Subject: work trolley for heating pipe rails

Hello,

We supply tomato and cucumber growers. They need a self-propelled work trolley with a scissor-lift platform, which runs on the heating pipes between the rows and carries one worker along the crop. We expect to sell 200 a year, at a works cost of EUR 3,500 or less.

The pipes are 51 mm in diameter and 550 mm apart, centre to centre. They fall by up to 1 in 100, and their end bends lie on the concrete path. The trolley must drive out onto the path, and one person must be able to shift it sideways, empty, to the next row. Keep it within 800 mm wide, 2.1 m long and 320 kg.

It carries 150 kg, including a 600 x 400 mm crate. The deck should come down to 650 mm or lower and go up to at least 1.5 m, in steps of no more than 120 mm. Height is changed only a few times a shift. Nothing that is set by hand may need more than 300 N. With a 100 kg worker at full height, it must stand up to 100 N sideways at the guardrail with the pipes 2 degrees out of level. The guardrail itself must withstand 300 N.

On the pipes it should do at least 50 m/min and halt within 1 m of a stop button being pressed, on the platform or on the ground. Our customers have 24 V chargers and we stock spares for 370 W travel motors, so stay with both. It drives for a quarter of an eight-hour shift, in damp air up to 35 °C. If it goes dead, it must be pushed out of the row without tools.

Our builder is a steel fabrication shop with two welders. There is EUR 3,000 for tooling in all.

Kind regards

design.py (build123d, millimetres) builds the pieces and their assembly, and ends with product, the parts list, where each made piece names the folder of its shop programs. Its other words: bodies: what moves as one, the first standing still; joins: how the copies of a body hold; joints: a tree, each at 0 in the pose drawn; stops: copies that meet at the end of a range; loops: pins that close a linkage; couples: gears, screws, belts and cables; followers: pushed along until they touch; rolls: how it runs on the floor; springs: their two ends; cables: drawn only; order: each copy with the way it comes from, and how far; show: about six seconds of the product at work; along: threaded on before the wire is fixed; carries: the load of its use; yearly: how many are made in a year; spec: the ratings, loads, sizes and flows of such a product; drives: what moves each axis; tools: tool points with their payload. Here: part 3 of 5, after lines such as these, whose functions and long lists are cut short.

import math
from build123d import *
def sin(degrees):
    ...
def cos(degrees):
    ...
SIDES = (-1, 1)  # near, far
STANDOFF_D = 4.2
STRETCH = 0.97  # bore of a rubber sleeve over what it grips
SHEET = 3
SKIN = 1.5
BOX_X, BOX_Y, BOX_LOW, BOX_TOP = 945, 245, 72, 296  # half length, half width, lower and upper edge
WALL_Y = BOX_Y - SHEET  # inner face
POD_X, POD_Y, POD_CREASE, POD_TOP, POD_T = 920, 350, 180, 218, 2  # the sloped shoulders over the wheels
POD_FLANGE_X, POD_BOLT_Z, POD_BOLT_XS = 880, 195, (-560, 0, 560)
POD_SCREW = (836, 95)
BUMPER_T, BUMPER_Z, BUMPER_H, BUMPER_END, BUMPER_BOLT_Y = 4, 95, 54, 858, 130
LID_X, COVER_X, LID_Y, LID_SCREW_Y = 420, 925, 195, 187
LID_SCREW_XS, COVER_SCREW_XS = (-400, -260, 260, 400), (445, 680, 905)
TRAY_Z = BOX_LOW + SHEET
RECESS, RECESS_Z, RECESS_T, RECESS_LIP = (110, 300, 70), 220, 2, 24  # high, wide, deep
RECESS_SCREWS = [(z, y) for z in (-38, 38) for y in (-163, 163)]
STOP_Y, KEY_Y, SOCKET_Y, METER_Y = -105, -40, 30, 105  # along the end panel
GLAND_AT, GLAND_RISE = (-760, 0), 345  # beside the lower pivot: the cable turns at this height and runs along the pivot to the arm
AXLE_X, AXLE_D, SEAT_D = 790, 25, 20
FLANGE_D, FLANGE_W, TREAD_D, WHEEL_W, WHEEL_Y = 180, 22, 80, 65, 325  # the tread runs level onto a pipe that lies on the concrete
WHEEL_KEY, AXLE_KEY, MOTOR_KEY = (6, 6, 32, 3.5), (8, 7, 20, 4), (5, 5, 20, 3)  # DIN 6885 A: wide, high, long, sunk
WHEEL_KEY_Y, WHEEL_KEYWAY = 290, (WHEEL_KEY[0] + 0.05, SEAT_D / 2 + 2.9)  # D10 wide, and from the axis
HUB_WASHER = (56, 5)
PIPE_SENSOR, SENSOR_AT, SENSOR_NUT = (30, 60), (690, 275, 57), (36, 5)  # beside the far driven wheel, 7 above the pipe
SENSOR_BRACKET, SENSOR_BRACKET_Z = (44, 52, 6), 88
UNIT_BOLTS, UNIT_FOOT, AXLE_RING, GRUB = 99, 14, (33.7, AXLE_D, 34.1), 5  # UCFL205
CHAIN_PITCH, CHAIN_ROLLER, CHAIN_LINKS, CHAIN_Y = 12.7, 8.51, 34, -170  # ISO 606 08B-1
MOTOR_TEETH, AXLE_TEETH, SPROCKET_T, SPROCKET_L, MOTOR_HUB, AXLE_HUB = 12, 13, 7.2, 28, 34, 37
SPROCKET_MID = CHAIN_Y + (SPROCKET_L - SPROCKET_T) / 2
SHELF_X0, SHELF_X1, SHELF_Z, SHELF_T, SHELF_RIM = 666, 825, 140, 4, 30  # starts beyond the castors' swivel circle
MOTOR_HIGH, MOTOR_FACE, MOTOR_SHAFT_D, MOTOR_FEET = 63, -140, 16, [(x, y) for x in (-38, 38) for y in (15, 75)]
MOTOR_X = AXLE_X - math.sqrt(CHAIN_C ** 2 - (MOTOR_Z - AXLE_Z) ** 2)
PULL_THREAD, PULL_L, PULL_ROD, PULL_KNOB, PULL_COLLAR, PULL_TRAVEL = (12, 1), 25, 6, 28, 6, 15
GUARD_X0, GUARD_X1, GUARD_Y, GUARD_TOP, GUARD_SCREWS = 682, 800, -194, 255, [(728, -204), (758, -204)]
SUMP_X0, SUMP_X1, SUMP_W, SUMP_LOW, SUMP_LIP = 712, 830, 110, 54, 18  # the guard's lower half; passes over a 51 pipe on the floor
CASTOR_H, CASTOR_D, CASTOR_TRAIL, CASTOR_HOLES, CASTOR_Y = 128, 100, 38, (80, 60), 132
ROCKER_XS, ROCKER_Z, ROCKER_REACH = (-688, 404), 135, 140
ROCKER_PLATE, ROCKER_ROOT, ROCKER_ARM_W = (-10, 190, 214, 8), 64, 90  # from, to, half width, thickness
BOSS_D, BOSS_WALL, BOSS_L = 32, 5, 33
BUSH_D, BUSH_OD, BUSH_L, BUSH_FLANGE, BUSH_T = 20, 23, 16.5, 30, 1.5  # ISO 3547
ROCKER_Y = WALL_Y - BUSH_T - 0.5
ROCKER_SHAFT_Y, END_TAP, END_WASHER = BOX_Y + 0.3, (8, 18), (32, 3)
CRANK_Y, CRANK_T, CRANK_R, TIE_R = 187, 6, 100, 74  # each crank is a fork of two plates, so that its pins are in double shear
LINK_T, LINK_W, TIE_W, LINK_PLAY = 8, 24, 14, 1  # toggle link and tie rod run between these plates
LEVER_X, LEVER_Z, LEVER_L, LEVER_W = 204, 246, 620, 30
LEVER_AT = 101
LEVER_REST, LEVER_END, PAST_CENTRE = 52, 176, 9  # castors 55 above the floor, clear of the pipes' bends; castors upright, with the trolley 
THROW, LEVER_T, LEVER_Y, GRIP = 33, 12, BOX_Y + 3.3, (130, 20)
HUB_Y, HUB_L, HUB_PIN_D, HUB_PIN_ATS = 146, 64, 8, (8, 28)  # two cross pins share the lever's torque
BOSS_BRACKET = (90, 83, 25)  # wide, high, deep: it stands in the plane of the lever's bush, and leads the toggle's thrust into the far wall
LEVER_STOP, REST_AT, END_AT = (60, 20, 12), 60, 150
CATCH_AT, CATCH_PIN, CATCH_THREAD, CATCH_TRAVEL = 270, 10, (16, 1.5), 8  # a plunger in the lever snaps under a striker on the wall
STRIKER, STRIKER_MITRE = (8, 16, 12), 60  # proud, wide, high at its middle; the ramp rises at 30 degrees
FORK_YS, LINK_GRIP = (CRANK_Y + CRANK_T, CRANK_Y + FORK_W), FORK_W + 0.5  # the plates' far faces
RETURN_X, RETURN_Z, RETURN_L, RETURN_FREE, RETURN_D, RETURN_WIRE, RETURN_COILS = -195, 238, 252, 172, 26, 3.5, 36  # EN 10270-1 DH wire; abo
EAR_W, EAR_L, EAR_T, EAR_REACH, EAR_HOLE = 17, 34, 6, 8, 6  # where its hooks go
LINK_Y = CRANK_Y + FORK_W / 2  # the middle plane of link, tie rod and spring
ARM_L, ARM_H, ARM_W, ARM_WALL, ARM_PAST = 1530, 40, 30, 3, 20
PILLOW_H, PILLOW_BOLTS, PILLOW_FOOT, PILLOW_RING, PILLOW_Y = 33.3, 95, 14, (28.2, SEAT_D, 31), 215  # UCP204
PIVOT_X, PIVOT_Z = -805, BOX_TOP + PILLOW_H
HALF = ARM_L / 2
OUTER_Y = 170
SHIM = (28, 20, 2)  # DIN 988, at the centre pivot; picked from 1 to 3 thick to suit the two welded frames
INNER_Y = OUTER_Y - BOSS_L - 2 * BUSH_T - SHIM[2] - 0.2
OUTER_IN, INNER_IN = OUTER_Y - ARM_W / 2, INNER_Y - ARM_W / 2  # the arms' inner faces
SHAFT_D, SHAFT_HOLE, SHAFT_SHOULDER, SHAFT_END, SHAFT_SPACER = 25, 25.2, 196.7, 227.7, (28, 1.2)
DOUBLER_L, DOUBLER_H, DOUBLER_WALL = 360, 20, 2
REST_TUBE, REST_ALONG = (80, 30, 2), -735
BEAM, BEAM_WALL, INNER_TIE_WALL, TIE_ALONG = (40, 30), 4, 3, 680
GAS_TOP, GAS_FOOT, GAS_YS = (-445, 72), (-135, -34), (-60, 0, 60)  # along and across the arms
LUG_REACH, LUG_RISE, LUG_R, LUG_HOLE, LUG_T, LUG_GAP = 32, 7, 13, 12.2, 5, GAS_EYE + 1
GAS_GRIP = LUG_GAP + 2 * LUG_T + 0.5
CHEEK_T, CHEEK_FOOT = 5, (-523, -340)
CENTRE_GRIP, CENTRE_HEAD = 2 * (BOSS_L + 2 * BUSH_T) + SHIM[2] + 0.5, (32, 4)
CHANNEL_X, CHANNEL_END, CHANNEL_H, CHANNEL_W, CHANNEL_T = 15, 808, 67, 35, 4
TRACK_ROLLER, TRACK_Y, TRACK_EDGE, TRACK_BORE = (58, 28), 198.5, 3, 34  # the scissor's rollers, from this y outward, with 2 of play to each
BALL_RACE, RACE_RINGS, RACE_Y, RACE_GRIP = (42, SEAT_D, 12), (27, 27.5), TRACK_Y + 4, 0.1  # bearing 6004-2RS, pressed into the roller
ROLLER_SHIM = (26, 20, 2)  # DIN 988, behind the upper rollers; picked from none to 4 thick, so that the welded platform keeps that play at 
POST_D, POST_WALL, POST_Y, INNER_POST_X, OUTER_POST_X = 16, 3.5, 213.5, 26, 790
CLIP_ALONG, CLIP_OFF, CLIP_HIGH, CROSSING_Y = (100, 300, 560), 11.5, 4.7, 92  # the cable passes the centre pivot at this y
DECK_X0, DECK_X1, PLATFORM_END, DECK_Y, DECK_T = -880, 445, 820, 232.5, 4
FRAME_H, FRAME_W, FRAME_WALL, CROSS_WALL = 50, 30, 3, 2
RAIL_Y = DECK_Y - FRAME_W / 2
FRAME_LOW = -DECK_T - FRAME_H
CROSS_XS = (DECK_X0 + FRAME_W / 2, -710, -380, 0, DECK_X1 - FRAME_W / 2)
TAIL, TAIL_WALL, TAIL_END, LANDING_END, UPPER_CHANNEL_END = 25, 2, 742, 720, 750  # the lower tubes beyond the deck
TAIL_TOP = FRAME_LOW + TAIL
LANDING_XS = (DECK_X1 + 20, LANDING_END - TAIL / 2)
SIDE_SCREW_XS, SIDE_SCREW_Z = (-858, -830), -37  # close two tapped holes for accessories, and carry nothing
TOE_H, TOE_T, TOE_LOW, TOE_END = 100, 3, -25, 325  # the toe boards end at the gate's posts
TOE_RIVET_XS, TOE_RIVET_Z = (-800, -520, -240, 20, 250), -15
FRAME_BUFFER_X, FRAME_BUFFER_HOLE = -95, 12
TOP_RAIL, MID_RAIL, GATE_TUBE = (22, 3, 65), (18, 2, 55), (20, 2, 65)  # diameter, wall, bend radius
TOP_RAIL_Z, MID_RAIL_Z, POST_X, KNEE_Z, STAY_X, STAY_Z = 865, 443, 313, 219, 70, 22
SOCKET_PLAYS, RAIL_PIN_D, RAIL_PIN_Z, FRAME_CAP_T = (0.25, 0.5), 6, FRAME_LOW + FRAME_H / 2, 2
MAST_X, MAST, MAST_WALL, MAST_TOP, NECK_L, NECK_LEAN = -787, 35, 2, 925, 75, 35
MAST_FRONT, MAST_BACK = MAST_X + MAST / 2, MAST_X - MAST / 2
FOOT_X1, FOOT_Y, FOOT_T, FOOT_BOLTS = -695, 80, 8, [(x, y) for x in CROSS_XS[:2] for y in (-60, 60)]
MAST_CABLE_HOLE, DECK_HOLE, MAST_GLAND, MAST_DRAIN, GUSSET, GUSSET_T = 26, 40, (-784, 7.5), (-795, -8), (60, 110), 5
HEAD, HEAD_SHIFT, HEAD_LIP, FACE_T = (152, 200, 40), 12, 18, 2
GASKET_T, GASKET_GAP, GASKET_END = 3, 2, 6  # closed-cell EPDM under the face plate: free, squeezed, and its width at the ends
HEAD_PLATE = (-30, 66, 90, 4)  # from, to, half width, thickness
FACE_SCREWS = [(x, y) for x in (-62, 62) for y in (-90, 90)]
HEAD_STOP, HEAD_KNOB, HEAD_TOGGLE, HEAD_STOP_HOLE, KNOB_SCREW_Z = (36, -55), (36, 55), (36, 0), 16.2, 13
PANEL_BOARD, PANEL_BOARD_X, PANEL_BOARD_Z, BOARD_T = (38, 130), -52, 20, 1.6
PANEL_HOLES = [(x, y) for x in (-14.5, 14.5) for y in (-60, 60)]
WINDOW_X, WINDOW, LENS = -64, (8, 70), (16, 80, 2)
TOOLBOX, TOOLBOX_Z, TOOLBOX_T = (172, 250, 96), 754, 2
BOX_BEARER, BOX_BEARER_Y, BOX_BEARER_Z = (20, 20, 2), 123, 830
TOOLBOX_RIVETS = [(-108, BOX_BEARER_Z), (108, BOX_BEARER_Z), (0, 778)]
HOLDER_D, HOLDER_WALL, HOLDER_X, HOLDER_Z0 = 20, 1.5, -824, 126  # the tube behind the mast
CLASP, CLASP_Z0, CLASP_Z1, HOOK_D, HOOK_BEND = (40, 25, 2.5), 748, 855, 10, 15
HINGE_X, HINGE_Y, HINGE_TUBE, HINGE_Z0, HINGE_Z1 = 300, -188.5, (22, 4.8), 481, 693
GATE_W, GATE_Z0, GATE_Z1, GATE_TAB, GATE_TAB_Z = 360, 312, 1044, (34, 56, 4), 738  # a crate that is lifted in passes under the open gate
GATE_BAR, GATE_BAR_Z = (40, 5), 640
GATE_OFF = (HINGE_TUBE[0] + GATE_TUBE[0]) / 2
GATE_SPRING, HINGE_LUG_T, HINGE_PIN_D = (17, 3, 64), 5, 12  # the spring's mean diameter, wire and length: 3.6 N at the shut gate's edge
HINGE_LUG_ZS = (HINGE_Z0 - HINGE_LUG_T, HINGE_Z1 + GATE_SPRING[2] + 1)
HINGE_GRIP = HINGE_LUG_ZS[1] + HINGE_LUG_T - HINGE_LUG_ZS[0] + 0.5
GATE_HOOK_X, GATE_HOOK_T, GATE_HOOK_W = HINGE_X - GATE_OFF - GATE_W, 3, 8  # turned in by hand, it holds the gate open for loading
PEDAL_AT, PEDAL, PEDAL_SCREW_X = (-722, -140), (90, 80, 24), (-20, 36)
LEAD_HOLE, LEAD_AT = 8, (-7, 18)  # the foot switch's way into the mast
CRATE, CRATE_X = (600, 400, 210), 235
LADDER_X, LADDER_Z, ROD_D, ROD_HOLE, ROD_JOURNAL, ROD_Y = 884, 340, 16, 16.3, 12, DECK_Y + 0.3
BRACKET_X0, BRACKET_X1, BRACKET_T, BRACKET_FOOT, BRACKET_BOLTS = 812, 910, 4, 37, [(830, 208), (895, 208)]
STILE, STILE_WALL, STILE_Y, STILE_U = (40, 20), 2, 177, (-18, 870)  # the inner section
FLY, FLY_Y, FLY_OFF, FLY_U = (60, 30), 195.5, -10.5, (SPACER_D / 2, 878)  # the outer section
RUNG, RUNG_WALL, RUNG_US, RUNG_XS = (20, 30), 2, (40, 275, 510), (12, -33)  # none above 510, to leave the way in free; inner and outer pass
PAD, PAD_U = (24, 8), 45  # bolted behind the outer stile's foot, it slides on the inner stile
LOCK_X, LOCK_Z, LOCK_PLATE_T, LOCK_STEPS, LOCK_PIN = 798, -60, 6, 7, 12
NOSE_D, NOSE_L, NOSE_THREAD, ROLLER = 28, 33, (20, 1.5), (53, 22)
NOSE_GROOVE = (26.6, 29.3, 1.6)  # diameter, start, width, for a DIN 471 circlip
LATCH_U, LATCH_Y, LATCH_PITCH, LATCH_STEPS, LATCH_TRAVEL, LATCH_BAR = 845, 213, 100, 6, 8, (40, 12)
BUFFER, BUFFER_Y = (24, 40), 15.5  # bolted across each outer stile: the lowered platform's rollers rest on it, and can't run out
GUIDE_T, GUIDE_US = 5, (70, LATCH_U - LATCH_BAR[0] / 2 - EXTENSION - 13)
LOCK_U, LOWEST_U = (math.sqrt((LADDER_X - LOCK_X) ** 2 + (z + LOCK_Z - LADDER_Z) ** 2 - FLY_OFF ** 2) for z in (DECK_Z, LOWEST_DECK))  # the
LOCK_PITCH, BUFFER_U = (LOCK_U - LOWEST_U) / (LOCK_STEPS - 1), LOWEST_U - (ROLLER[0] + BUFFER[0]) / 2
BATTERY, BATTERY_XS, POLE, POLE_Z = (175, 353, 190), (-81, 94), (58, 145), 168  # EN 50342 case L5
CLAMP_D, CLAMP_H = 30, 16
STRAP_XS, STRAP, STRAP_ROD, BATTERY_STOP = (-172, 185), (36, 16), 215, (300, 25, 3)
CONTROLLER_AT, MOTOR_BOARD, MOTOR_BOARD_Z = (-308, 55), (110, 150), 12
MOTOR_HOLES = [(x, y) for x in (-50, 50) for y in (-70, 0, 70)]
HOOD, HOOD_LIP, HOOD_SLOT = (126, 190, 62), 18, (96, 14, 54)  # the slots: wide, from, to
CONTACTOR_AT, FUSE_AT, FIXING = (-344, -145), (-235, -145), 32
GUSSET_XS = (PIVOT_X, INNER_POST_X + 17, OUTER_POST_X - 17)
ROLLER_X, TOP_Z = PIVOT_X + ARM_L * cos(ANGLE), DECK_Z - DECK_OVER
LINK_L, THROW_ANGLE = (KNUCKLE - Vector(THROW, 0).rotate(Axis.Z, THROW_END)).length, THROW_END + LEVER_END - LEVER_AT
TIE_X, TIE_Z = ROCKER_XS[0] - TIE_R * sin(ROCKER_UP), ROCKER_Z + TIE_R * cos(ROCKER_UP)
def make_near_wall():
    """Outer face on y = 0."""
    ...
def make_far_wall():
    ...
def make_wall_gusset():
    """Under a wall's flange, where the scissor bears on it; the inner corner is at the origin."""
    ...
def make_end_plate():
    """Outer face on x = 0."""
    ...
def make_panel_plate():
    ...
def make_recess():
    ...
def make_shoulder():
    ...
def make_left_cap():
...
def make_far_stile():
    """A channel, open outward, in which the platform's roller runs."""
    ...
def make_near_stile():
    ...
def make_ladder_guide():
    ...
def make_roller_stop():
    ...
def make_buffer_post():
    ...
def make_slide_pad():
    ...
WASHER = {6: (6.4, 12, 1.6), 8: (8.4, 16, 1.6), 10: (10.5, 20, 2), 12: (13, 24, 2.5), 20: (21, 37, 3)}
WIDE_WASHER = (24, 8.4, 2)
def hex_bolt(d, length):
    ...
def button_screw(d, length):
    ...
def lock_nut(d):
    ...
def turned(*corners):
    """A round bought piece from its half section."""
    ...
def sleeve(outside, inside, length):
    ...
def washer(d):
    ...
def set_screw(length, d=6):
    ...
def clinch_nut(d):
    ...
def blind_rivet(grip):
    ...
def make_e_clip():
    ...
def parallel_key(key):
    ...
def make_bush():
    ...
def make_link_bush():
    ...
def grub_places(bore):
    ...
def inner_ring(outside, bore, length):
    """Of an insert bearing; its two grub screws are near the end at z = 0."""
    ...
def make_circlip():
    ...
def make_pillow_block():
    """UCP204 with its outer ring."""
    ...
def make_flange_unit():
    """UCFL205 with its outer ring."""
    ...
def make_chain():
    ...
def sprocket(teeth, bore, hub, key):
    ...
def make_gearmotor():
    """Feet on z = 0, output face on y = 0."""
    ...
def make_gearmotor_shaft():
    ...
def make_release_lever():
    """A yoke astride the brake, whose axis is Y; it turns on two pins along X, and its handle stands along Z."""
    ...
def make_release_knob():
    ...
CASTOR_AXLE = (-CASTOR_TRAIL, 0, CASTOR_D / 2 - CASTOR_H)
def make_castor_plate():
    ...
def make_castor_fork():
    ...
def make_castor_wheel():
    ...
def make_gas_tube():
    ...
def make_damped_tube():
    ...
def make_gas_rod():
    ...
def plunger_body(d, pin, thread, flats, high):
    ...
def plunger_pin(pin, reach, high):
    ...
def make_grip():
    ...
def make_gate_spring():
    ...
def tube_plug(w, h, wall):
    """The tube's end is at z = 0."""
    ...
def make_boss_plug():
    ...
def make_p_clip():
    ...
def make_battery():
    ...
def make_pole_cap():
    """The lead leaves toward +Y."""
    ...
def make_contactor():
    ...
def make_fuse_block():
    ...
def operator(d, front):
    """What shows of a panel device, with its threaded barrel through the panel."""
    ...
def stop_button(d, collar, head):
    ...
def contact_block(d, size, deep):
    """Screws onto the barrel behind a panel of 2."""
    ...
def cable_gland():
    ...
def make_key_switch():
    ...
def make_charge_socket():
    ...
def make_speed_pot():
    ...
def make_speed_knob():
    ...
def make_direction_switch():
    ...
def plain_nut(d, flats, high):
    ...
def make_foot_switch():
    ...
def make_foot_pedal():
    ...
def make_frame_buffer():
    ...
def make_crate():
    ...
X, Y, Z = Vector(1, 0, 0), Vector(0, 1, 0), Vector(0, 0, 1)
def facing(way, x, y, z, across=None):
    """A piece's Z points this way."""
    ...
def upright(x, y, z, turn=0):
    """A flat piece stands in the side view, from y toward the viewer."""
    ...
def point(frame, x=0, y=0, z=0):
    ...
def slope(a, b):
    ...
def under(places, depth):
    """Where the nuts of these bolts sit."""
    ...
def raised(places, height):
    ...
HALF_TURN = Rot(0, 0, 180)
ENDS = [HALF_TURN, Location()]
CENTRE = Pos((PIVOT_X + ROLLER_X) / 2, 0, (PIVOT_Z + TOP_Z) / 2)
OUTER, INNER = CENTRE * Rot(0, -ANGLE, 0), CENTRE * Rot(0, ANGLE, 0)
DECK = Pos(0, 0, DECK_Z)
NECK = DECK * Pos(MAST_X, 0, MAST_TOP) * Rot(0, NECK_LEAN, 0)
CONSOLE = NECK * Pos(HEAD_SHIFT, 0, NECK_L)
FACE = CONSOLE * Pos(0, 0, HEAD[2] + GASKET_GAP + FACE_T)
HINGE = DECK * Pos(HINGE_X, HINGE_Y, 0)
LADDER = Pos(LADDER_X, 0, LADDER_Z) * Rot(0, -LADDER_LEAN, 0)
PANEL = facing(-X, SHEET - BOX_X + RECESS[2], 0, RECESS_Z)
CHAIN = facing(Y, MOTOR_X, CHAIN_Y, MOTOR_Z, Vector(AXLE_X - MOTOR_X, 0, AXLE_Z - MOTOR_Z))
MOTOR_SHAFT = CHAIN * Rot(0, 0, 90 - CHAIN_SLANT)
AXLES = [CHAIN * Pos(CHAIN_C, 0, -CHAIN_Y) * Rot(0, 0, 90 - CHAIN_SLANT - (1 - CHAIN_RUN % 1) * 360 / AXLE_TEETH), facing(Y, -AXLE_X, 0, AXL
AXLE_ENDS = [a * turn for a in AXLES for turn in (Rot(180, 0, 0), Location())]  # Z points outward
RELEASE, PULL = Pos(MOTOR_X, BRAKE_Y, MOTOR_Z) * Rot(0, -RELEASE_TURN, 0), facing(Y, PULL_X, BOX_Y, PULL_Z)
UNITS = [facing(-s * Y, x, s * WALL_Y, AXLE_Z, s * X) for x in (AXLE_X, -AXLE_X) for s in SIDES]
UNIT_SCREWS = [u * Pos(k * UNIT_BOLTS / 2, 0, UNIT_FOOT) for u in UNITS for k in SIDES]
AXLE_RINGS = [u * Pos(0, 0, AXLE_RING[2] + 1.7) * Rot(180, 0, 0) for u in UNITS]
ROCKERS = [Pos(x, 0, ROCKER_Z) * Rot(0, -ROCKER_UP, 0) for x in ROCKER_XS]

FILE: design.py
ROCKER_UNDER = -BOSS_D / 2 - ROCKER_PLATE[3]
CASTORS = [r * Pos(ROCKER_REACH, s * CASTOR_Y, ROCKER_UNDER) for r in ROCKERS for s in SIDES]
CASTOR_SCREWS = [r * facing(-Z, x, y, ROCKER_UNDER - 3) for r in ROCKERS for x, y in CASTOR_BOLTS]
LEVER = Pos(LEVER_X, 0, LEVER_Z)
CRANK_PIN = point(LEVER, THROW * cos(THROW_ANGLE), 0, THROW * sin(THROW_ANGLE))
LINK_PINS = [point(ROCKERS[0], z=TIE_R), point(ROCKERS[1], z=TIE_R), point(ROCKERS[1], z=CRANK_R), CRANK_PIN]
LINK_PIN_PLACES = [facing(-Y, p.X, CRANK_Y, p.Z) for p in LINK_PINS]
HANDLE, HANDLE_DOWN = (LEVER * Rot(0, turn, 0) * upright(0, LEVER_Y + LEVER_T, 0) * SPLAY for turn in (LEVER_AT, LEVER_END))
GRIP_PLACE = HANDLE * Pos(GRIP[0] - LEVER_L, 0, LEVER_T / 2)
CATCH = HANDLE * facing(-Z, -CATCH_AT, 0, 0)
CAUGHT = point(HANDLE_DOWN, -CATCH_AT, 0, LEVER_T + CATCH_TRAVEL / 2)
STOP_OFF = (LEVER_W + LEVER_STOP[1]) / 2
LEVER_STOPS = [LEVER * Rot(0, LEVER_REST, 0) * Pos(-REST_AT, 0, -STOP_OFF) * Rot(0, -LEVER_REST, 0) * Pos((LEVER_STOP[1] - LEVER_STOP[0]) / 2, 0),
               LEVER * Rot(0, LEVER_END, 0) * Pos(-END_AT, 0, STOP_OFF)]
ARMS = [(frame, s * y) for frame, y in ((OUTER, OUTER_Y), (INNER, INNER_Y)) for s in SIDES]
ARM_ENDS = [frame * facing(s * X, s * (HALF + ARM_PAST), y, 0) for frame, y in ARMS for s in SIDES]
REST = OUTER * Pos(REST_ALONG, 0, (ARM_H + REST_TUBE[1]) / 2)
REST_ENDS = [REST * facing(s * Y, 0, s * (OUTER_Y + ARM_W / 2), 0) for s in SIDES]
BOSSES = [frame * facing(Y, 0, y, 0) for frame, y in ARMS] + [LEVER * facing(-s * Y, 0, s * (BOX_Y - BOSS_L / 2), 0) for s in SIDES]
BUSHES = ([b * turn * Pos(0, 0, BOSS_L / 2) for b in BOSSES[:4] for turn in (Rot(180, 0, 0), Location())] + raised(BOSSES[4:], BOSS_L / 2)
          + [r * facing(s * Y, 0, s * ROCKER_Y, 0) for r in ROCKERS for s in SIDES])
CENTRE_PINS = [CENTRE * facing(s * Y, 0, s * (OUTER_Y + BOSS_L / 2 + BUSH_T), 0) for s in SIDES]
END_WASHERS = ([facing(s * Y, x, s * ROCKER_SHAFT_Y, ROCKER_Z) for x in ROCKER_XS for s in SIDES] + under(CENTRE_PINS, CENTRE_GRIP)
               + [LADDER * facing(s * Y, 0, s * ROD_Y, 0) for s in SIDES])
PAD_WASHERS = [LADDER * facing(s * Y, FLY_OFF, s * (FLY_Y + SHEET), PAD_U) for s in SIDES]
PILLOWS = [Pos(PIVOT_X, s * PILLOW_Y, BOX_TOP) for s in SIDES] + [DECK * facing(-Z, PIVOT_X, s * PILLOW_Y, FRAME_LOW) for s in SIDES]
PILLOW_RINGS = [facing(s * Y, PIVOT_X, s * SHAFT_SHOULDER, z, -X) for z in (PIVOT_Z, TOP_Z) for s in SIDES]
FOOT_SCREWS = [Pos(x, s * PILLOW_Y, BOX_TOP + PILLOW_FOOT) for s in SIDES for x in PILLOW_XS]
TOP_SCREWS = [DECK * Pos(x, s * PILLOW_Y, 0) for s in SIDES for x in PILLOW_XS]
GAS_EYES = [point(INNER, GAS_TOP[0], 0, GAS_TOP[1]), point(OUTER, GAS_FOOT[0], 0, GAS_FOOT[1])]
GAS_WAY = (GAS_EYES[1] - GAS_EYES[0]).normalized()
STRUT_TOPS, STRUT_FEET = ([Pos(0, y) * Pos(eye) * Rot(0, -slope(*GAS_EYES), 0) for y in GAS_YS] for eye in GAS_EYES)
GAS_PINS = [facing(Y, eye.X, y + LUG_GAP / 2 + LUG_T, eye.Z) for eye in GAS_EYES for y in GAS_YS]
LUG_YS = [y + s * (LUG_GAP + LUG_T) / 2 for y in GAS_YS for s in SIDES]
RACES = [facing(s * Y, ROLLER_X, s * RACE_Y, z) for z in (PIVOT_Z, TOP_Z) for s in SIDES]
POSTS = [Pos(x, s * POST_Y, BOX_TOP + CHANNEL_T) for s in SIDES for x in (INNER_POST_X, OUTER_POST_X)]
BRACKET_SCREWS = [Pos(x, s * y, BOX_TOP + BRACKET_T) for s in SIDES for x, y in BRACKET_BOLTS]
CLIPS = ([OUTER * facing(-Y, -x, OUTER_IN, 0, -Z) for x in CLIP_ALONG[1:]] + [OUTER * facing(Z, LOWER_BEAM_X, CROSSING_Y - CLIP_OFF, LOWER_BEAM_Z + BEAM[1] / 2, -Y)]
         + [INNER * facing(-Y, -x, INNER_IN, 0, Z) for x in CLIP_ALONG])
LOCKS = [DECK * facing(s * Y, LOCK_X, s * DECK_Y, LOCK_Z) for s in SIDES]
LATCHES = [LADDER * facing(X, STILE[0] / 2 + LATCH_BAR[1], s * LATCH_Y, LATCH_U, -s * Z) for s in SIDES]
BUFFER_BOLTS = [LADDER * facing(X, FLY_OFF + FLY[0] / 2, s * (FLY_Y + BUFFER_Y), BUFFER_U) for s in SIDES]
SIDE_SCREWS = [DECK * facing(s * Y, x, s * DECK_Y, SIDE_SCREW_Z) for s in SIDES for x in SIDE_SCREW_XS]
RAIL_PINS = [DECK * facing(s * Y, x, s * DECK_Y, RAIL_PIN_Z) for s in SIDES for x, d in RAIL_SOCKETS]
TOE_RIVETS = [DECK * facing(s * Y, x, s * (DECK_Y + TOE_T), TOE_RIVET_Z) for x in TOE_RIVET_XS for s in SIDES]
BOX_BEARERS = [DECK * Pos(MAST_FRONT - BOX_BEARER[0] / 2, 0, BOX_BEARER_Z) * Rot(turn, 0, 0) for turn in (180, 0)]
BEARER_ENDS = [b * facing(Y, 0, BOX_BEARER_Y, 0) for b in BOX_BEARERS]
HOOK_SCREW = DECK * Pos(GATE_HOOK_X, -RAIL_Y, TOP_RAIL_Z + TOP_RAIL[0] / 2)
GATE_HOOK = HOOK_SCREW * Pos(0, 0, -TOP_RAIL[0] - WASHER[6][2] - GATE_HOOK_T)
CAP_SCREWS = [facing(s * Y, k * POD_SCREW[0], s * POD_Y, POD_SCREW[1]) for s in SIDES for k in SIDES]
MAST_SCREWS = [DECK * Pos(x, y, FOOT_T) for x, y in FOOT_BOLTS]

HINGE_ENDS = [HINGE * facing(-Z, 0, 0, HINGE_LUG_ZS[0] - 0.5), HINGE * Pos(0, 0, HINGE_LUG_ZS[1] + HINGE_LUG_T)]
SHOULDER_SCREWS = [facing(-s * Y, x, s * WALL_Y, POD_BOLT_Z) for s in SIDES for x in POD_BOLT_XS]
BUMPER_SCREWS = [facing(s * X, s * (BOX_X + BUMPER_T), k * BUMPER_BOLT_Y, BUMPER_Z) for s in SIDES for k in SIDES]
MOTOR_SCREWS = [facing(-Z, x, y, SHELF_Z) for x, y in shifted(MOTOR_FEET, MOTOR_X, MOTOR_FACE)]
RECESS_NUTS = [PANEL * facing(-Z, x, y, RECESS[2] - RECESS_T) for x, y in RECESS_SCREWS]
COVER_SCREWS = [Pos(x, s * LID_SCREW_Y, BOX_TOP + SKIN) for s in SIDES for x in (*LID_SCREW_XS, *(k * x for k in SIDES for x in COVER_SCREW_XS))]
BATTERIES = [Pos(BATTERY_XS[0], 0, TRAY_Z) * HALF_TURN, Pos(BATTERY_XS[1], 0, TRAY_Z)]  # poles outward, 291 apart
STRAP_NUTS = [Pos(x, 0, TRAY_Z + BATTERY[2] + 2) for x in STRAP_XS]
POLES = [b * Pos(POLE[0], s * POLE[1], POLE_Z) * end for b in BATTERIES for s, end in zip(SIDES, ENDS)]  # minus, plus
BOARDS = [Pos(*CONTROLLER_AT, BOX_LOW + MOTOR_BOARD_Z), CONSOLE * Pos(PANEL_BOARD_X, 0, PANEL_BOARD_Z)]
BOARD_HOLES = [BOARDS[0] * Pos(*p) for p in MOTOR_HOLES] + [BOARDS[1] * Pos(*p) for p in PANEL_HOLES]
ON_PANEL = {y: PANEL * Pos(0, y, RECESS_T) for y in (STOP_Y, KEY_Y, SOCKET_Y, METER_Y)}
FOOT_SWITCH = DECK * Pos(*PEDAL_AT)


def key_place(frame, key, d, z):
    return frame * facing(X, d / 2 - key[3], 0, z, Y)


if __name__ == "__main__":
    assembly = Compound(children=[
        Pos(0, -BOX_Y) * make_near_wall(),  # Near wall-1
        Pos(0, BOX_Y) * make_far_wall(),  # Far wall-1
        Pos(-BOX_X, 0) * make_panel_plate(),  # Panel plate-1
        Pos(BOX_X, 0) * HALF_TURN * make_end_plate(),  # End plate-1
        Pos(0, 0, BOX_LOW) * make_tray(),  # Tray-1
        Pos(0, 0, SHELF_Z) * make_motor_shelf(),  # Motor shelf-1
        *([facing(-s * X, x + s * SHEET / 2, s * WALL_Y, BOX_TOP - SHEET, -s * Y) for s in SIDES for x in GUSSET_XS] * make_wall_gusset()),  # Wall gusset
        *(ENDS * make_left_cap()),  # Left cap
        *(ENDS * make_right_cap()),  # Right cap
        *(ENDS * make_shoulder()),  # Shoulder
        *(under(SHOULDER_SCREWS, SHEET + POD_T) * clinch_nut(6)),  # Shoulder nut
        *(SHOULDER_SCREWS * hex_bolt(6, 12)),  # Shoulder bolt
        *(CAP_SCREWS * button_screw(6, 10)),  # Shoulder screw
        *(under(CAP_SCREWS, POD_T + SHEET) * clinch_nut(6)),  # Cap nut
        *([Pos(0, 0, BUMPER_Z) * end for end in ENDS] * make_bumper()),  # Bumper
        *(BUMPER_SCREWS * button_screw(8, 20)),  # Bumper screw
        *(under(BUMPER_SCREWS, BUMPER_T + SHEET) * lock_nut(8)),  # Bumper nut
        Pos(0, 0, BOX_TOP) * make_lid(),  # Lid-1
        Pos(0, 0, BOX_TOP) * make_motor_cover(),  # Motor cover-1
        Pos(0, 0, BOX_TOP) * make_panel_cover(),  # Panel cover-1
        *(COVER_SCREWS * button_screw(5, 8)),  # Cover screw
        *(under(COVER_SCREWS, SKIN + SHEET) * clinch_nut(5)),  # Cover nut

        AXLES[0] * make_drive_axle(),  # Drive axle-1
        AXLES[1] * make_idle_axle(),  # Idle axle-1
        *(UNITS * make_flange_unit()),  # Axle bearing
        *(AXLE_RINGS * inner_ring(*AXLE_RING)),  # Axle bearing ring
        *([race * place for race in AXLE_RINGS for place in grub_places(AXLE_D)] * set_screw(GRUB)),  # Axle bearing grub screw
        *(UNIT_SCREWS * washer(12)),  # Bearing washer
        *(raised(UNIT_SCREWS, WASHER[12][2]) * hex_bolt(12, 30)),  # Bearing bolt
        *(under(UNIT_SCREWS, SHEET + UNIT_FOOT) * plain_nut(12, 18, 10.8)),  # Bearing nut
        *(under(AXLE_ENDS, -WHEEL_Y) * make_rail_wheel()),  # Rail wheel
        *([key_place(end, WHEEL_KEY, SEAT_D, WHEEL_KEY_Y) for end in AXLE_ENDS] * parallel_key(WHEEL_KEY)),  # Wheel key
        *(raised(AXLE_ENDS, WHEEL_Y) * make_hub_washer()),  # Hub washer
        *(raised(AXLE_ENDS, WHEEL_Y + HUB_WASHER[1]) * hex_bolt(10, 30)),  # Hub bolt
        AXLES[0] * Pos(0, 0, CHAIN_Y) * sprocket(AXLE_TEETH, AXLE_D, AXLE_HUB, AXLE_KEY),  # Axle sprocket-1
        key_place(AXLES[0], AXLE_KEY, AXLE_D, SPROCKET_MID) * parallel_key(AXLE_KEY),  # Axle key-1
        AXLES[0] * facing(-Y, 0, -AXLE_D / 2 - 6, CHAIN_Y + SPROCKET_L / 2) * set_screw(6),  # Set screw-1
        Pos(MOTOR_X, MOTOR_FACE, SHELF_Z + SHELF_T) * make_gearmotor(),  # Gearmotor-1
        MOTOR_SHAFT * make_gearmotor_shaft(),  # Gearmotor shaft-1
        RELEASE * make_release_lever(),  # Release lever-1
        PULL * plunger_body(PULL_THREAD[0], PULL_ROD, PULL_L, 17, PULL_COLLAR),  # Release body-1
        PULL * make_release_knob(),  # Release knob-1
        PULL * facing(-Z, 0, 0, -SHEET) * plain_nut(PULL_THREAD[0], 17, 5),  # Release nut-1
        Pos(SENSOR_AT[0], BOX_Y, SENSOR_BRACKET_Z) * make_sensor_bracket(),  # Sensor bracket-1
        Pos(*SENSOR_AT) * turned((0, 0), (PIPE_SENSOR[0] / 2, 0), (PIPE_SENSOR[0] / 2, PIPE_SENSOR[1]), (0, PIPE_SENSOR[1])),  # Pipe sensor-1
        *([Pos(SENSOR_AT[0], SENSOR_AT[1], z) for z in (SENSOR_BRACKET_Z - SENSOR_NUT[1], SENSOR_BRACKET_Z + SENSOR_BRACKET[2])] * plain_nut(PIPE_SENSOR[0], *SENSOR_NUT)),  # Sensor nut
        MOTOR_SHAFT * sprocket(MOTOR_TEETH, MOTOR_SHAFT_D, MOTOR_HUB, MOTOR_KEY),  # Motor sprocket-1
        key_place(MOTOR_SHAFT, MOTOR_KEY, MOTOR_SHAFT_D, SPROCKET_MID - CHAIN_Y) * parallel_key(MOTOR_KEY),  # Motor key-1
        MOTOR_SHAFT * facing(-Y, 0, -MOTOR_SHAFT_D / 2 - 6, SPROCKET_L / 2) * set_screw(6),  # Set screw-2
        *(MOTOR_SCREWS * washer(8)),  # Motor washer
        *(raised(MOTOR_SCREWS, WASHER[8][2]) * hex_bolt(8, 16)),  # Motor bolt
        CHAIN * make_chain(),  # Chain-1
        Pos(0, 0, SHELF_Z + SHELF_T) * make_chain_guard(),  # Chain guard-1
        *([Pos(x, y, SHELF_Z + SHELF_T + SKIN) for x, y in GUARD_SCREWS] * clinch_nut(5)),  # Guard nut
        Pos(*SUMP, SUMP_LOW) * make_chain_sump(),  # Chain sump-1
        *([facing(-Z, x, y, SHELF_Z - SKIN) for x, y in GUARD_SCREWS] * button_screw(5, 10)),  # Guard screw

        *([r * facing(Y, 0, 0, 0) for r in ROCKERS] * make_rocker_tube()),  # Rocker tube
        *(raised(ROCKERS, ROCKER_UNDER) * make_rocker_plate()),  # Rocker plate
        *([r * upright(0, y, 0) for r in ROCKERS for y in FORK_YS] * make_rocker_crank()),  # Rocker crank
        *([facing(Y, x, 0, ROCKER_Z) for x in ROCKER_XS] * make_rocker_shaft()),  # Rocker shaft
        *(CASTORS * make_castor_plate()),  # Castor plate
        *(CASTORS * make_castor_fork()),  # Castor fork
        *([c * facing(Y, *CASTOR_AXLE) for c in CASTORS] * make_castor_wheel()),  # Castor wheel
        *(CASTOR_SCREWS * button_screw(8, 12)),  # Castor screw
        upright(TIE_X, LINK_Y + LINK_T / 2, TIE_Z) * make_tie_rod(),  # Tie rod-1
        upright(CRANK_PIN.X, LINK_Y + LINK_T / 2, CRANK_PIN.Z, slope(CRANK_PIN, LINK_PINS[2])) * make_toggle_link(),  # Toggle link-1
        *(under(LINK_PIN_PLACES, CRANK_T + LINK_PLAY) * make_link_bush()),  # Link bush
        *(LINK_PIN_PLACES * make_link_pin()),  # Link pin
        *([LEVER * upright(0, y, 0, THROW_ANGLE) for y in FORK_YS] * make_lever_crank()),  # Lever crank
        LEVER * facing(Y, 0, HUB_Y, 0) * make_crank_hub(),  # Crank hub-1
        *([LEVER * facing(X, -BOSS_D / 2, HUB_Y + at, 0) for at in HUB_PIN_ATS] * sleeve(HUB_PIN_D, 5, BOSS_D)),  # Hub pin
        LEVER * facing(Y, 0, sum(LEVER_SHAFT) / 2, 0) * make_lever_shaft(),  # Lever shaft-1
        HANDLE * SPLAY.inverse() * make_lever(),  # Lever-1
        LEVER * facing(Y, 0, BOX_Y + 0.1, 0) * washer(20),  # Lever washer-1
        GRIP_PLACE * make_grip(),  # Grip-1
        CATCH * plunger_body(CATCH_THREAD[0], CATCH_PIN, LEVER_T, 19, 6),  # Catch body-1
        CATCH * plunger_pin(CATCH_PIN, LEVER_T + CATCH_TRAVEL, 6),  # Catch pin-1
        facing(Z, CAUGHT.X, BOX_Y + STRIKER[0] / 2, CAUGHT.Z + CATCH_PIN / 2 + 1, -Y) * make_striker(),  # Striker-1
        *([stop * facing(Y, 0, BOX_Y, 0) for stop in LEVER_STOPS] * make_lever_stop()),  # Lever stop
        facing(-X, RETURN_X, LINK_Y, RETURN_Z, Y) * make_return_spring(),  # Return spring-1
        Pos(RETURN_X - RETURN_L, LINK_Y, RETURN_Z - EAR_T / 2) * make_spring_anchor(),  # Spring anchor-1
        upright(RETURN_X - RETURN_L, LINK_Y + EAR_T / 2, RETURN_Z) * make_spring_ear(),  # Spring ear-1

        *([frame * Pos(0, y) for frame, y in ARMS[::2]] * make_arm()),  # Arm
        *([frame * Pos(0, y) for frame, y in ARMS[1::2]] * make_cable_arm()),  # Cable arm
        *([frame * Pos(0, y) * Rot(180 * (frame is OUTER), 0, 0) * Pos(0, 0, (ARM_H + DOUBLER_H) / 2) for frame, y in ARMS] * make_doubler()),  # Doubler
        *(BOSSES[:4] * make_boss()),  # Boss
        *(BOSSES[4:] * make_boss()),  # Lever boss
        facing(Y, LEVER_X, WALL_Y - BOSS_BRACKET[2], BOX_TOP - SHEET) * make_boss_bracket(),  # Boss bracket-1
        LEVER * facing(-Y, 0, -BOX_Y, 0) * make_boss_plug(),  # Boss plug-1
        *(BUSHES * make_bush()),  # Bush
        *([frame * facing(Y, -HALF, 0, 0) for frame in (OUTER, INNER)] * make_end_shaft()),  # End shaft
        OUTER * facing(Y, HALF, 0, 0) * make_top_shaft(),  # Top shaft-1
        INNER * facing(Y, HALF, 0, 0) * make_roller_shaft(),  # Roller shaft-1
        *([INNER * facing(s * Y, HALF, s * (INNER_Y + ARM_W / 2), 0) for s in SIDES] * make_shaft_spacer()),  # Shaft spacer
        REST * make_rest_tube(),  # Rest tube-1
        *(ARM_ENDS * tube_plug(ARM_H, ARM_W, ARM_WALL)),  # Arm plug
        *(REST_ENDS * tube_plug(*REST_TUBE)),  # Rest plug
        OUTER * Pos(LOWER_BEAM_X, 0, LOWER_BEAM_Z) * make_lower_beam(),  # Lower beam-1
        INNER * Pos(UPPER_BEAM_X, 0, UPPER_BEAM_Z) * make_upper_beam(),  # Upper beam-1
        INNER * Pos(TIE_ALONG, 0) * make_inner_tie(),  # Inner tie-1
        *([INNER * upright(0, y, 0) for y in (CHEEK_T - INNER_IN, INNER_IN)] * make_cheek()),  # Cheek
        *([frame * upright(x, y, z, turn) for frame, (x, z), turn in ((INNER, GAS_TOP, 180), (OUTER, GAS_FOOT, 0)) for y in LUG_YS] * make_spring_lug()),  # Spring lug
        *(STRUT_TOPS[::2] * make_gas_tube()),  # Gas spring tube
        *(STRUT_FEET[::2] * make_gas_rod()),  # Gas spring rod
        STRUT_TOPS[1] * make_damped_tube(),  # Damped spring tube-1
        STRUT_FEET[1] * make_gas_rod(),  # Damped spring rod-1
        *(GAS_PINS * make_gas_spring_pin()),  # Gas spring pin
        *((under(LINK_PIN_PLACES, LINK_GRIP) + under(GAS_PINS, GAS_GRIP)) * make_e_clip()),  # E-clip
        *(CENTRE_PINS * make_centre_pin()),  # Centre pin
        *(under(CENTRE_PINS, BOSS_L + 2 * BUSH_T + 0.1) * sleeve(*SHIM)),  # Centre shim
        *(END_WASHERS * make_end_washer()),  # End washer
        *(raised(END_WASHERS, END_WASHER[1]) * hex_bolt(8, 16)),  # End bolt
        *(PILLOWS * make_pillow_block()),  # Pillow block
        *(PILLOW_RINGS * inner_ring(*PILLOW_RING)),  # Pillow block ring
        *([race * place for race in PILLOW_RINGS for place in grub_places(SEAT_D)] * set_screw(GRUB)),  # Pillow block grub screw
        *((FOOT_SCREWS + under(TOP_SCREWS, PILLOW_FOOT - FRAME_LOW)) * washer(10)),  # Pillow washer
        *(raised(FOOT_SCREWS, WASHER[10][2]) * hex_bolt(10, 30)),  # Pillow bolt
        *(TOP_SCREWS * button_screw(10, 85)),  # Pillow screw
        *(under(FOOT_SCREWS, PILLOW_FOOT + SHEET) * plain_nut(10, 16, 8.4)),  # Foot nut
        *(under(TOP_SCREWS, PILLOW_FOOT + WASHER[10][2] - FRAME_LOW) * lock_nut(10)),  # Pillow nut
        *(raised(RACES, TRACK_Y - RACE_Y) * make_guide_roller()),  # Guide roller
        *(under(RACES[2:], 0) * sleeve(*ROLLER_SHIM)),  # Roller shim
        *(RACES * sleeve(BALL_RACE[0], RACE_RINGS[1], BALL_RACE[2])),  # Roller bearing outer ring
        *(RACES * sleeve(RACE_RINGS[0], *BALL_RACE[1:])),  # Roller bearing inner ring
        Pos(0, -DECK_Y, BOX_TOP) * make_near_channel(),  # Near channel-1
        Pos(0, DECK_Y, BOX_TOP) * make_far_channel(),  # Far channel-1
        *(POSTS * make_stop_post()),  # Stop post
        *(raised(POSTS, CHANNEL_H - CHANNEL_T) * button_screw(8, 80)),  # Channel screw
        *(under(POSTS, CHANNEL_T + SHEET) * plain_nut(8, 13, 6.8)),  # Channel nut
        *(CLIPS * make_p_clip()),  # Cable clip
        *(raised(CLIPS, 2.4) * button_screw(3, 6)),  # Clip screw

        DECK * Pos(0, -RAIL_Y, FRAME_LOW + FRAME_H / 2) * make_near_side_tube(),  # Near side tube-1
        DECK * Pos(0, RAIL_Y, FRAME_LOW + FRAME_H / 2) * make_far_side_tube(),  # Far side tube-1
        *([DECK * Pos(x, 0, FRAME_LOW + FRAME_H / 2) for x in CROSS_XS[:2]] * make_mast_bearer()),  # Mast bearer
        *([DECK * Pos(x, 0, FRAME_LOW + FRAME_H / 2) for x in CROSS_XS[2:]] * make_cross_tube()),  # Cross tube
        *(raised(MAST_SCREWS, FRAME_LOW - FOOT_T) * make_mast_sleeve()),  # Mast sleeve
        *(raised(TOP_SCREWS, FRAME_LOW) * make_pillow_sleeve()),  # Pillow sleeve
        *([DECK * facing(-X, DECK_X0, s * RAIL_Y, FRAME_LOW + FRAME_H / 2) for s in SIDES] * tube_plug(FRAME_H, FRAME_W, FRAME_WALL)),  # Frame plug
        *(SIDE_SCREWS * button_screw(8, 8)),  # Side screw
        *([DECK * facing(-Z, FRAME_BUFFER_X, s * RAIL_Y, FRAME_LOW) for s in SIDES] * make_frame_buffer()),  # Frame buffer
        *([DECK * Pos(0, -DECK_Y, FRAME_LOW - CHANNEL_H), DECK * facing(-Z, 0, DECK_Y, FRAME_LOW)] * make_upper_channel()),  # Upper channel
        *([DECK * Pos(0, s * (DECK_Y - TAIL / 2), TAIL_TOP - TAIL / 2) for s in SIDES] * make_tail_tube()),  # Tail tube
        *([DECK * facing(X, DECK_X1, s * RAIL_Y, FRAME_LOW, Y) for s in SIDES] * make_frame_cap()),  # Frame cap
        *([DECK * Pos(x, 0, TAIL_TOP - TAIL / 2) for x in LANDING_XS] * make_landing_tube()),  # Landing tube
        *([DECK * upright(0, s * (DECK_Y - LOCK_PLATE_T / 2), 0) for s in SIDES] * make_lock_plate()),  # Lock plate
        *(under(LOCKS, 0) * make_lock_nose()),  # Lock nose
        *(under(LOCKS, LOCK_PLATE_T + 1) * make_lock_roller()),  # Lock roller
        *(under(LOCKS, NOSE_GROOVE[1] + 0.05) * make_circlip()),  # Roller circlip
        LOCKS[0] * plunger_body(NOSE_THREAD[0], LOCK_PIN, NOSE_L, 22, 10),  # Lock body-1
        LOCKS[0] * plunger_pin(LOCK_PIN, NOSE_L + LOCK_PIN, 10),  # Lock pin-1
        LOCKS[1] * plunger_body(NOSE_THREAD[0], LOCK_PIN, NOSE_L, 22, 10),  # Second lock body-1
        LOCKS[1] * plunger_pin(LOCK_PIN, NOSE_L + LOCK_PIN, 10),  # Second lock pin-1
        DECK * Pos(0, 0, -DECK_T) * make_deck(),  # Deck-1
        DECK * Pos(0, 0, TAIL_TOP) * make_landing(),  # Landing-1
        *([DECK * Pos(*p) for p in DECK_RIVETS] * blind_rivet(DECK_T + FRAME_WALL)),  # Deck rivet
        *([DECK * Pos(*p, TAIL_TOP + DECK_T) for p in LANDING_RIVETS] * blind_rivet(DECK_T + TAIL_WALL)),  # Landing rivet
        DECK * make_mast_foot(),  # Mast foot-1
        DECK * Pos(MAST_X, 0) * make_mast(),  # Mast-1
        NECK * make_neck(),  # Neck-1
        *([DECK * facing(s * X, MAST_X, s * MAST / 2, FOOT_T, s * Y) for s in SIDES] * make_gusset()),  # Gusset
        *(MAST_SCREWS * hex_bolt(8, 75)),  # Mast bolt
        *(under(MAST_SCREWS, FOOT_T - FRAME_LOW) * lock_nut(8)),  # Mast nut
        DECK * make_top_rail(),  # Top rail-1
        DECK * make_middle_rail(),  # Middle rail-1
        *(raised(RAIL_PINS, -FRAME_W) * sleeve(RAIL_PIN_D, 3.6, FRAME_W)),  # Rail pin
        *([DECK * upright(0, y, 0) for y in (-DECK_Y, DECK_Y + TOE_T)] * make_toe_board()),  # Toe board
        *(TOE_RIVETS * blind_rivet(TOE_T + FRAME_WALL)),  # Toe rivet
        DECK * facing(-X, DECK_X0, 0, 0, -Y) * make_end_toe_board(),  # End toe board-1
        DECK * Pos(HOLDER_X, 0, HOLDER_Z0) * make_holder_tube(),  # Holder tube-1
        DECK * upright(HOLDER_X + HOLDER_D / 2, 0, HOLDER_Z0 + 10) * make_holder_stay(),  # Holder stay-1
        DECK * Pos(MAST_BACK - CLASP[0] / 2, 0, CLASP_Z0) * make_clasp(),  # Clasp-1
        DECK * make_twine_hook(),  # Twine hook-1
        DECK * Pos(MAST_FRONT + TOOLBOX[0] / 2, 0, TOOLBOX_Z) * make_toolbox(),  # Tool box-1
        *(BOX_BEARERS * make_box_bearer()),  # Box bearer
        *(BEARER_ENDS * tube_plug(*BOX_BEARER)),  # Bearer plug
        *([DECK * facing(X, MAST_FRONT + TOOLBOX_T, y, z) for y, z in TOOLBOX_RIVETS] * blind_rivet(TOOLBOX_T + MAST_WALL)),  # Box rivet
        *([HINGE * Pos(0, 0, z) * Rot(0, 0, math.degrees(math.atan2(POST_OFF.Y, POST_OFF.X))) for z in HINGE_LUG_ZS] * make_hinge_lug()),  # Hinge lug
        HINGE * make_gate(),  # Gate-1
        HINGE * Pos(0, 0, HINGE_Z0) * make_hinge_tube(),  # Hinge tube-1
        HINGE * upright(-GATE_OFF - GATE_W - GATE_TUBE[0] / 2, GATE_TAB[2] / 2, GATE_TAB_Z) * make_gate_tab(),  # Gate tab-1
        HINGE * upright(-GATE_OFF - GATE_W / 2, -GATE_TUBE[0] / 2, GATE_BAR_Z) * make_gate_bar(),  # Gate bar-1
        HINGE_ENDS[1] * Pos(0, 0, -HINGE_GRIP / 2) * make_hinge_pin(),  # Hinge pin-1
        *(HINGE_ENDS * washer(8)),  # Hinge washer
        *(raised(HINGE_ENDS, WASHER[8][2]) * button_screw(8, 16)),  # Hinge screw
        HINGE * Pos(0, 0, HINGE_Z1 + 0.5) * make_gate_spring(),  # Gate spring-1

        GATE_HOOK * make_gate_hook(),  # Gate hook-1
        GATE_HOOK * Pos(0, 0, GATE_HOOK_T) * washer(6),  # Hook washer-1
        HOOK_SCREW * button_screw(6, 35),  # Hook screw-1
        GATE_HOOK * Rot(180, 0, 0) * lock_nut(6),  # Hook nut-1

        Pos(0, -DECK_Y, BOX_TOP) * make_near_bracket(),  # Near bracket-1
        Pos(0, DECK_Y, BOX_TOP) * make_far_bracket(),  # Far bracket-1
        *(BRACKET_SCREWS * hex_bolt(8, 16)),  # Bracket bolt
        *(under(BRACKET_SCREWS, BRACKET_T + SHEET) * plain_nut(8, 13, 6.8)),  # Bracket nut
        LADDER * facing(Y, 0, 0, 0) * make_ladder_rod(),  # Ladder rod-1
        *([LADDER * facing(s * Y, 0, s * SPACER_Y, 0) for s in SIDES] * make_rod_spacer()),  # Rod spacer
        *([LADDER * Pos(0, s * STILE_Y) for s in SIDES] * make_inner_stile()),  # Inner stile
        *([LADDER * Pos(0, s * STILE_Y, STILE_U[1]) for s in SIDES] * tube_plug(*STILE, STILE_WALL)),  # Stile plug
        *([LADDER * Pos(RUNG_XS[0], 0, u) for u in RUNG_US] * make_inner_rung()),  # Inner rung
        *(raised(LATCHES, -LATCH_BAR[1]) * make_latch_bar()),  # Latch bar
        LATCHES[0] * plunger_body(NOSE_THREAD[0], LOCK_PIN, LATCH_BAR[1], 22, 6),  # Latch body-1
        LATCHES[0] * plunger_pin(LOCK_PIN, LATCH_BAR[1] + LATCH_TRAVEL, 6),  # Latch pin-1
        LATCHES[1] * plunger_body(NOSE_THREAD[0], LOCK_PIN, LATCH_BAR[1], 22, 6),  # Second latch body-1
        LATCHES[1] * plunger_pin(LOCK_PIN, LATCH_BAR[1] + LATCH_TRAVEL, 6),  # Second latch pin-1
        LADDER * Pos(FLY_OFF, -FLY_Y) * make_near_stile(),  # Near stile-1
        LADDER * Pos(FLY_OFF, FLY_Y) * make_far_stile(),  # Far stile-1
        *([LADDER * Pos(RUNG_XS[1], 0, u) for u in RUNG_US] * make_outer_rung()),  # Outer rung
        *([LADDER * Pos(0, 0, u) * end for end in ENDS for u in GUIDE_US] * make_ladder_guide()),  # Ladder guide
        *([LADDER * Pos(FLY_OFF, 0, LOCK_U + ROLLER[0] / 2) * end * Pos(0, FLY_Y + SHEET) for end in ENDS] * make_roller_stop()),  # Roller stop
        *(under(BUFFER_BOLTS, SHEET) * make_buffer_post()),  # Buffer post
        *(under(BUFFER_BOLTS, (FLY[0] - BUFFER[1]) / 2) * sleeve(BUFFER[0], STRETCH * POST_D, BUFFER[1])),  # Buffer
        *(BUFFER_BOLTS * hex_bolt(8, 75)),  # Buffer bolt
        *(under(BUFFER_BOLTS, FLY[0]) * lock_nut(8)),  # Buffer nut
        *(under(PAD_WASHERS, SHEET) * make_slide_pad()),  # Slide pad
        *(PAD_WASHERS * sleeve(*WIDE_WASHER)),  # Pad washer
        *(raised(PAD_WASHERS, WIDE_WASHER[2]) * hex_bolt(8, 12)),  # Pad bolt

        *(BATTERIES * make_battery()),  # Battery
        *(POLES * sleeve(CLAMP_D, 18, CLAMP_H)),  # Pole clamp
        *(POLES[::2] * make_pole_cap()),  # Minus cap
        *(POLES[1::2] * make_pole_cap()),  # Plus cap
        Pos(0, 0, TRAY_Z + BATTERY[2]) * make_battery_strap(),  # Battery strap-1
        *([Pos(sum(BATTERY_XS) / 2, 0, TRAY_Z) * end * upright(0, -BATTERY[1] / 2 - 0.5, 0) for end in ENDS] * make_battery_stop()),  # Battery stop
        *(raised(STRAP_NUTS, 10) * turned((0, -STRAP_ROD), (3, -STRAP_ROD), (3, 0), (0, 0))),  # Strap rod
        *((STRAP_NUTS + under(STRAP_NUTS, BATTERY[2] + 2 + SHEET)) * lock_nut(6)),  # Strap nut
        Pos(*FUSE_AT, TRAY_Z) * make_fuse_block(),  # Fuse block-1
        Pos(*CONTACTOR_AT, TRAY_Z) * make_contactor(),  # Contactor-1
        *([Pos(x, y, TRAY_Z + (3 if (x, y) in DEVICE_SCREWS else SKIN)) for x, y in TRAY_SCREWS] * button_screw(5, 10)),  # Tray screw
        *([facing(-Z, x, y, BOX_LOW) for x, y in TRAY_SCREWS] * clinch_nut(5)),  # Tray nut
        BOARDS[0] * make_motor_board(),  # Motor board-1
        BOARDS[1] * make_panel_board(),  # Panel board-1
        *(raised(BOARD_HOLES[:6], -MOTOR_BOARD_Z) * sleeve(STANDOFF_D, 3, MOTOR_BOARD_Z)),  # Tray standoff
        *(raised(BOARD_HOLES[6:], -PANEL_BOARD_Z) * sleeve(STANDOFF_D, 3, PANEL_BOARD_Z)),  # Head standoff
        *(raised(BOARD_HOLES, BOARD_T) * button_screw(3, 6)),  # Board screw
        facing(-Z, *CONTROLLER_AT, TRAY_Z + HOOD[2], Y) * make_hood(),  # Hood-1
        PANEL * make_recess(),  # Recess-1
        *(RECESS_NUTS * clinch_nut(5)),  # Recess nut
        *(under(RECESS_NUTS, RECESS_T + SHEET) * button_screw(5, 10)),  # Recess screw
        ON_PANEL[STOP_Y] * stop_button(22, 29.5, 40),  # Chassis stop button-1
        ON_PANEL[STOP_Y] * contact_block(22, (38, 12), 47),  # Chassis stop contacts-1
        ON_PANEL[KEY_Y] * make_key_switch(),  # Key switch-1
        ON_PANEL[KEY_Y] * contact_block(22, (38, 12), 47),  # Key switch contacts-1
        ON_PANEL[SOCKET_Y] * make_charge_socket(),  # Charge socket-1
        ON_PANEL[SOCKET_Y] * contact_block(36, (34, 34), 47),  # Charge socket terminals-1
        ON_PANEL[METER_Y] * operator(52, [(28, 0), (28, 3), (25, 5), (23, 5), (23, 3), (0, 3)]),  # Battery meter-1
        ON_PANEL[METER_Y] * contact_block(52, (44, 44), 47),  # Battery meter terminals-1
        Pos(*GLAND_AT, BOX_TOP + SKIN) * cable_gland(),  # Gland-1
        DECK * facing(-Z, *MAST_GLAND, 0) * cable_gland(),  # Mast gland-1
        facing(-Z, *GLAND_AT, BOX_TOP) * plain_nut(16, 22, 5),  # Gland nut-1
        CONSOLE * Pos(0, 0, -HEAD_PLATE[3]) * make_head_plate(),  # Head plate-1
        CONSOLE * make_head(),  # Head-1
        CONSOLE * Pos(0, 0, HEAD[2] - (GASKET_T - GASKET_GAP) / 2) * make_head_gasket(),  # Head gasket-1
        FACE * Pos(0, 0, -FACE_T) * make_face_plate(),  # Face plate-1
        FACE * Pos(WINDOW_X, 0) * make_lens(),  # Lens-1
        *([CONSOLE * facing(-Z, x, y, HEAD[2] - SKIN) for x, y in FACE_SCREWS] * clinch_nut(4)),  # Face nut
        *([FACE * Pos(*p) for p in FACE_SCREWS] * button_screw(4, 10)),  # Face screw
        FACE * Pos(*HEAD_STOP) * stop_button(16, 22, 30),  # Head stop button-1
        FACE * Pos(*HEAD_STOP) * contact_block(16, (20, 18), 28),  # Head stop contacts-1
        FACE * Pos(*HEAD_KNOB) * make_speed_pot(),  # Speed potentiometer-1
        FACE * Pos(*HEAD_KNOB) * plain_nut(8, 11, 2.5),  # Potentiometer nut-1
        FACE * Pos(*HEAD_KNOB) * make_speed_knob(),  # Speed knob-1
        FACE * Pos(*HEAD_KNOB) * facing(X, 9, 0, KNOB_SCREW_Z) * set_screw(6, 3),  # Knob screw-1
        FACE * Pos(*HEAD_TOGGLE) * make_direction_switch(),  # Direction switch-1
        FACE * Pos(*HEAD_TOGGLE) * plain_nut(12, 15, 3),  # Direction switch nut-1
        FOOT_SWITCH * make_foot_switch(),  # Foot switch-1
        FOOT_SWITCH * make_foot_pedal(),  # Foot switch pedal-1
        *([FOOT_SWITCH * facing(-Z, x, 0, -DECK_T) for x in PEDAL_SCREW_X] * button_screw(5, 10)),  # Foot switch screw
        DECK * facing(X, MAST_FRONT, *LEAD_AT) * turned((2.5, -3.5), (5.5, -3.5), (5.5, -2), (4, -2), (4, 0), (5.5, 0), (5.5, 1.5), (2.5, 1.5)),  # Grommet-1
        DECK * Pos(CRATE_X, 0) * make_crate(),  # Crate-1
    ])


# ======== The product

S235, ALU = "mild steel S235", "aluminium 5052-H32"
BLACK, GREEN, ZINC = "#25272b paint", "#46b02c paint", "zinc steel"
MADE = [
    (S235, BLACK, "Near wall, Far wall, Panel plate, End plate, Tray, Motor shelf, Left cap, Right cap, Shoulder, Lid, Motor cover, Panel cover, Chain guard, Chain sump, "
                  "Wall gusset, Lever stop, Striker, Frame cap, Box bearer, Head plate, Battery stop, Spring anchor, Spring ear, "
                  "Near side tube, Far side tube, Mast bearer, Cross tube, Mast sleeve, Pillow sleeve, Upper channel, Tail tube, Landing tube, Lock plate, Lock nose, "
                  "Mast foot, Mast, Neck, Gusset, Middle rail, Holder tube, Holder stay, Clasp, Tool box, Hinge lug, Gate, Hinge tube, Gate tab, Head, Recess, Lever boss, Boss bracket, "
                  "Sensor bracket, End toe board, Gate bar"),
    (S235, GREEN, "Bumper, Doubler, Boss, Shaft spacer, Rest tube, Inner tie, Cheek, Spring lug, Near channel, Far channel, "
                  "Near bracket, Far bracket"),
    (S235, ZINC, "Hub washer, End washer, Rocker tube, Rocker plate, Rocker crank, Tie rod, Toggle link, Lever crank, Crank hub, Rod spacer, Stop post, Hinge pin, Inner stile, "
                 "Inner rung, Latch bar, Near stile, Far stile, Outer rung, Ladder guide, Roller stop, Buffer post, Slide pad, Gate hook, Battery strap, Hood"),
    ("structural steel S355", GREEN, "Arm, Cable arm, End shaft, Top shaft, Lower beam, Upper beam"),
    ("structural steel S355", BLACK, "Top rail, Lever, Lever shaft"),
    ("steel C45", ZINC, "Drive axle, Idle axle, Rocker shaft, Roller shaft, Link pin, Gas spring pin, Centre pin, Ladder rod"),
    ("cast iron", "#38393b paint", "Rail wheel"),
    ("acetal (POM)", "black plastic", "Guide roller, Lock roller"),
    ("foam", "black rubber", "Head gasket"),
    (ALU, "aluminium", "Deck, Landing, Face plate, Toe board"),
    ("stainless steel 304", "stainless steel", "Twine hook"),
    ("spring steel", ZINC, "Return spring"),
    ("acrylic", "clear", "Lens"),
    ("FR4", "green", "Motor board, Panel board"),
]
STANDARD = {
    "Shoulder nut": "CLINCH M6", "Shoulder bolt": "ISO4017 M6x12", "Shoulder screw": "ISO7380 M6x10", "Bumper screw": "ISO7380 M8x20", "Bumper nut": "ISO7040 M8",
    "Cover screw": "ISO7380 M5x8", "Bearing bolt": "ISO4017 M12x30", "Bearing washer": "ISO7089 M12", "Bearing nut": "ISO4032 M12", "Hub bolt": "ISO4017 M10x30",
    "Set screw": "ISO4026 M6x6", "Motor washer": "ISO7089 M8", "Motor bolt": "ISO4017 M8x16", "Guard nut": "CLINCH M5", "Guard screw": "ISO7380 M5x10",
    "Castor screw": "ISO7380 M8x12", "E-clip": "DIN6799 9", "End bolt": "ISO4017 M8x16", "Pillow washer": "ISO7089 M10",
    "Pillow bolt": "ISO4017 M10x30", "Pillow screw": "ISO7380 M10x85", "Pillow nut": "ISO7040 M10", "Channel screw": "ISO7380 M8x80", "Channel nut": "ISO4032 M8", "Foot nut": "ISO4032 M10",
    "Clip screw": "ISO7380 M3x6", "Mast bolt": "ISO4017 M8x75", "Mast nut": "ISO7040 M8", "Cap nut": "CLINCH M6", "Cover nut": "CLINCH M5", "Tray nut": "CLINCH M5",
    "Hinge washer": "ISO7089 M8", "Hinge screw": "ISO7380 M8x16", "Hook screw": "ISO7380 M6x35", "Bracket bolt": "ISO4017 M8x16", "Bracket nut": "ISO4032 M8",
    "Strap rod": "ROD M6x215", "Strap nut": "ISO7040 M6", "Tray screw": "ISO7380 M5x10", "Tray standoff": "STANDOFF M3x12", "Head standoff": "STANDOFF M3x20", "Board screw": "ISO7380 M3x6",
    "Recess nut": "CLINCH M5", "Recess screw": "ISO7380 M5x10", "Face nut": "CLINCH M4", "Face screw": "ISO7380 M4x10", "Foot switch screw": "ISO7380 M5x10",
    "Knob screw": "ISO4026 M3x6", "Hook washer": "ISO7089 M6", "Hook nut": "ISO7040 M6", "Lever washer": "ISO7089 M20", "Side screw": "ISO7380 M8x8",
    "Buffer bolt": "ISO4017 M8x75", "Buffer nut": "ISO7040 M8", "Pad bolt": "ISO4017 M8x12", "Roller bearing outer ring": "BEARING 6004", "Roller bearing inner ring": "BEARING 6004",
}


def thread(male, d, pitch, start, end):
    """Ends are points, or heights on the Z axis."""
    start, end = (p if isinstance(p, tuple) else (0, 0, p) for p in (start, end))
    return {"male": male, "d": d, "pitch": pitch, "from": start, "to": end}


def unit(bought, *parts):
    """Each part: name, material, finish, grams, and its threads."""
    return {name: {"bought": bought, "material": material, "finish": finish, "grams": grams, **({"threads": threads} if threads else {})} for name, material, finish, grams, *threads in parts}


def panel_device(bought, front, back, d, finish, grams):
    return unit(bought, (front, "PA6", finish, grams, thread(True, d, 1.5, -2, -16)), (back, "PA6", "grey plastic", grams, thread(False, d, 1.5, -2, -17)))
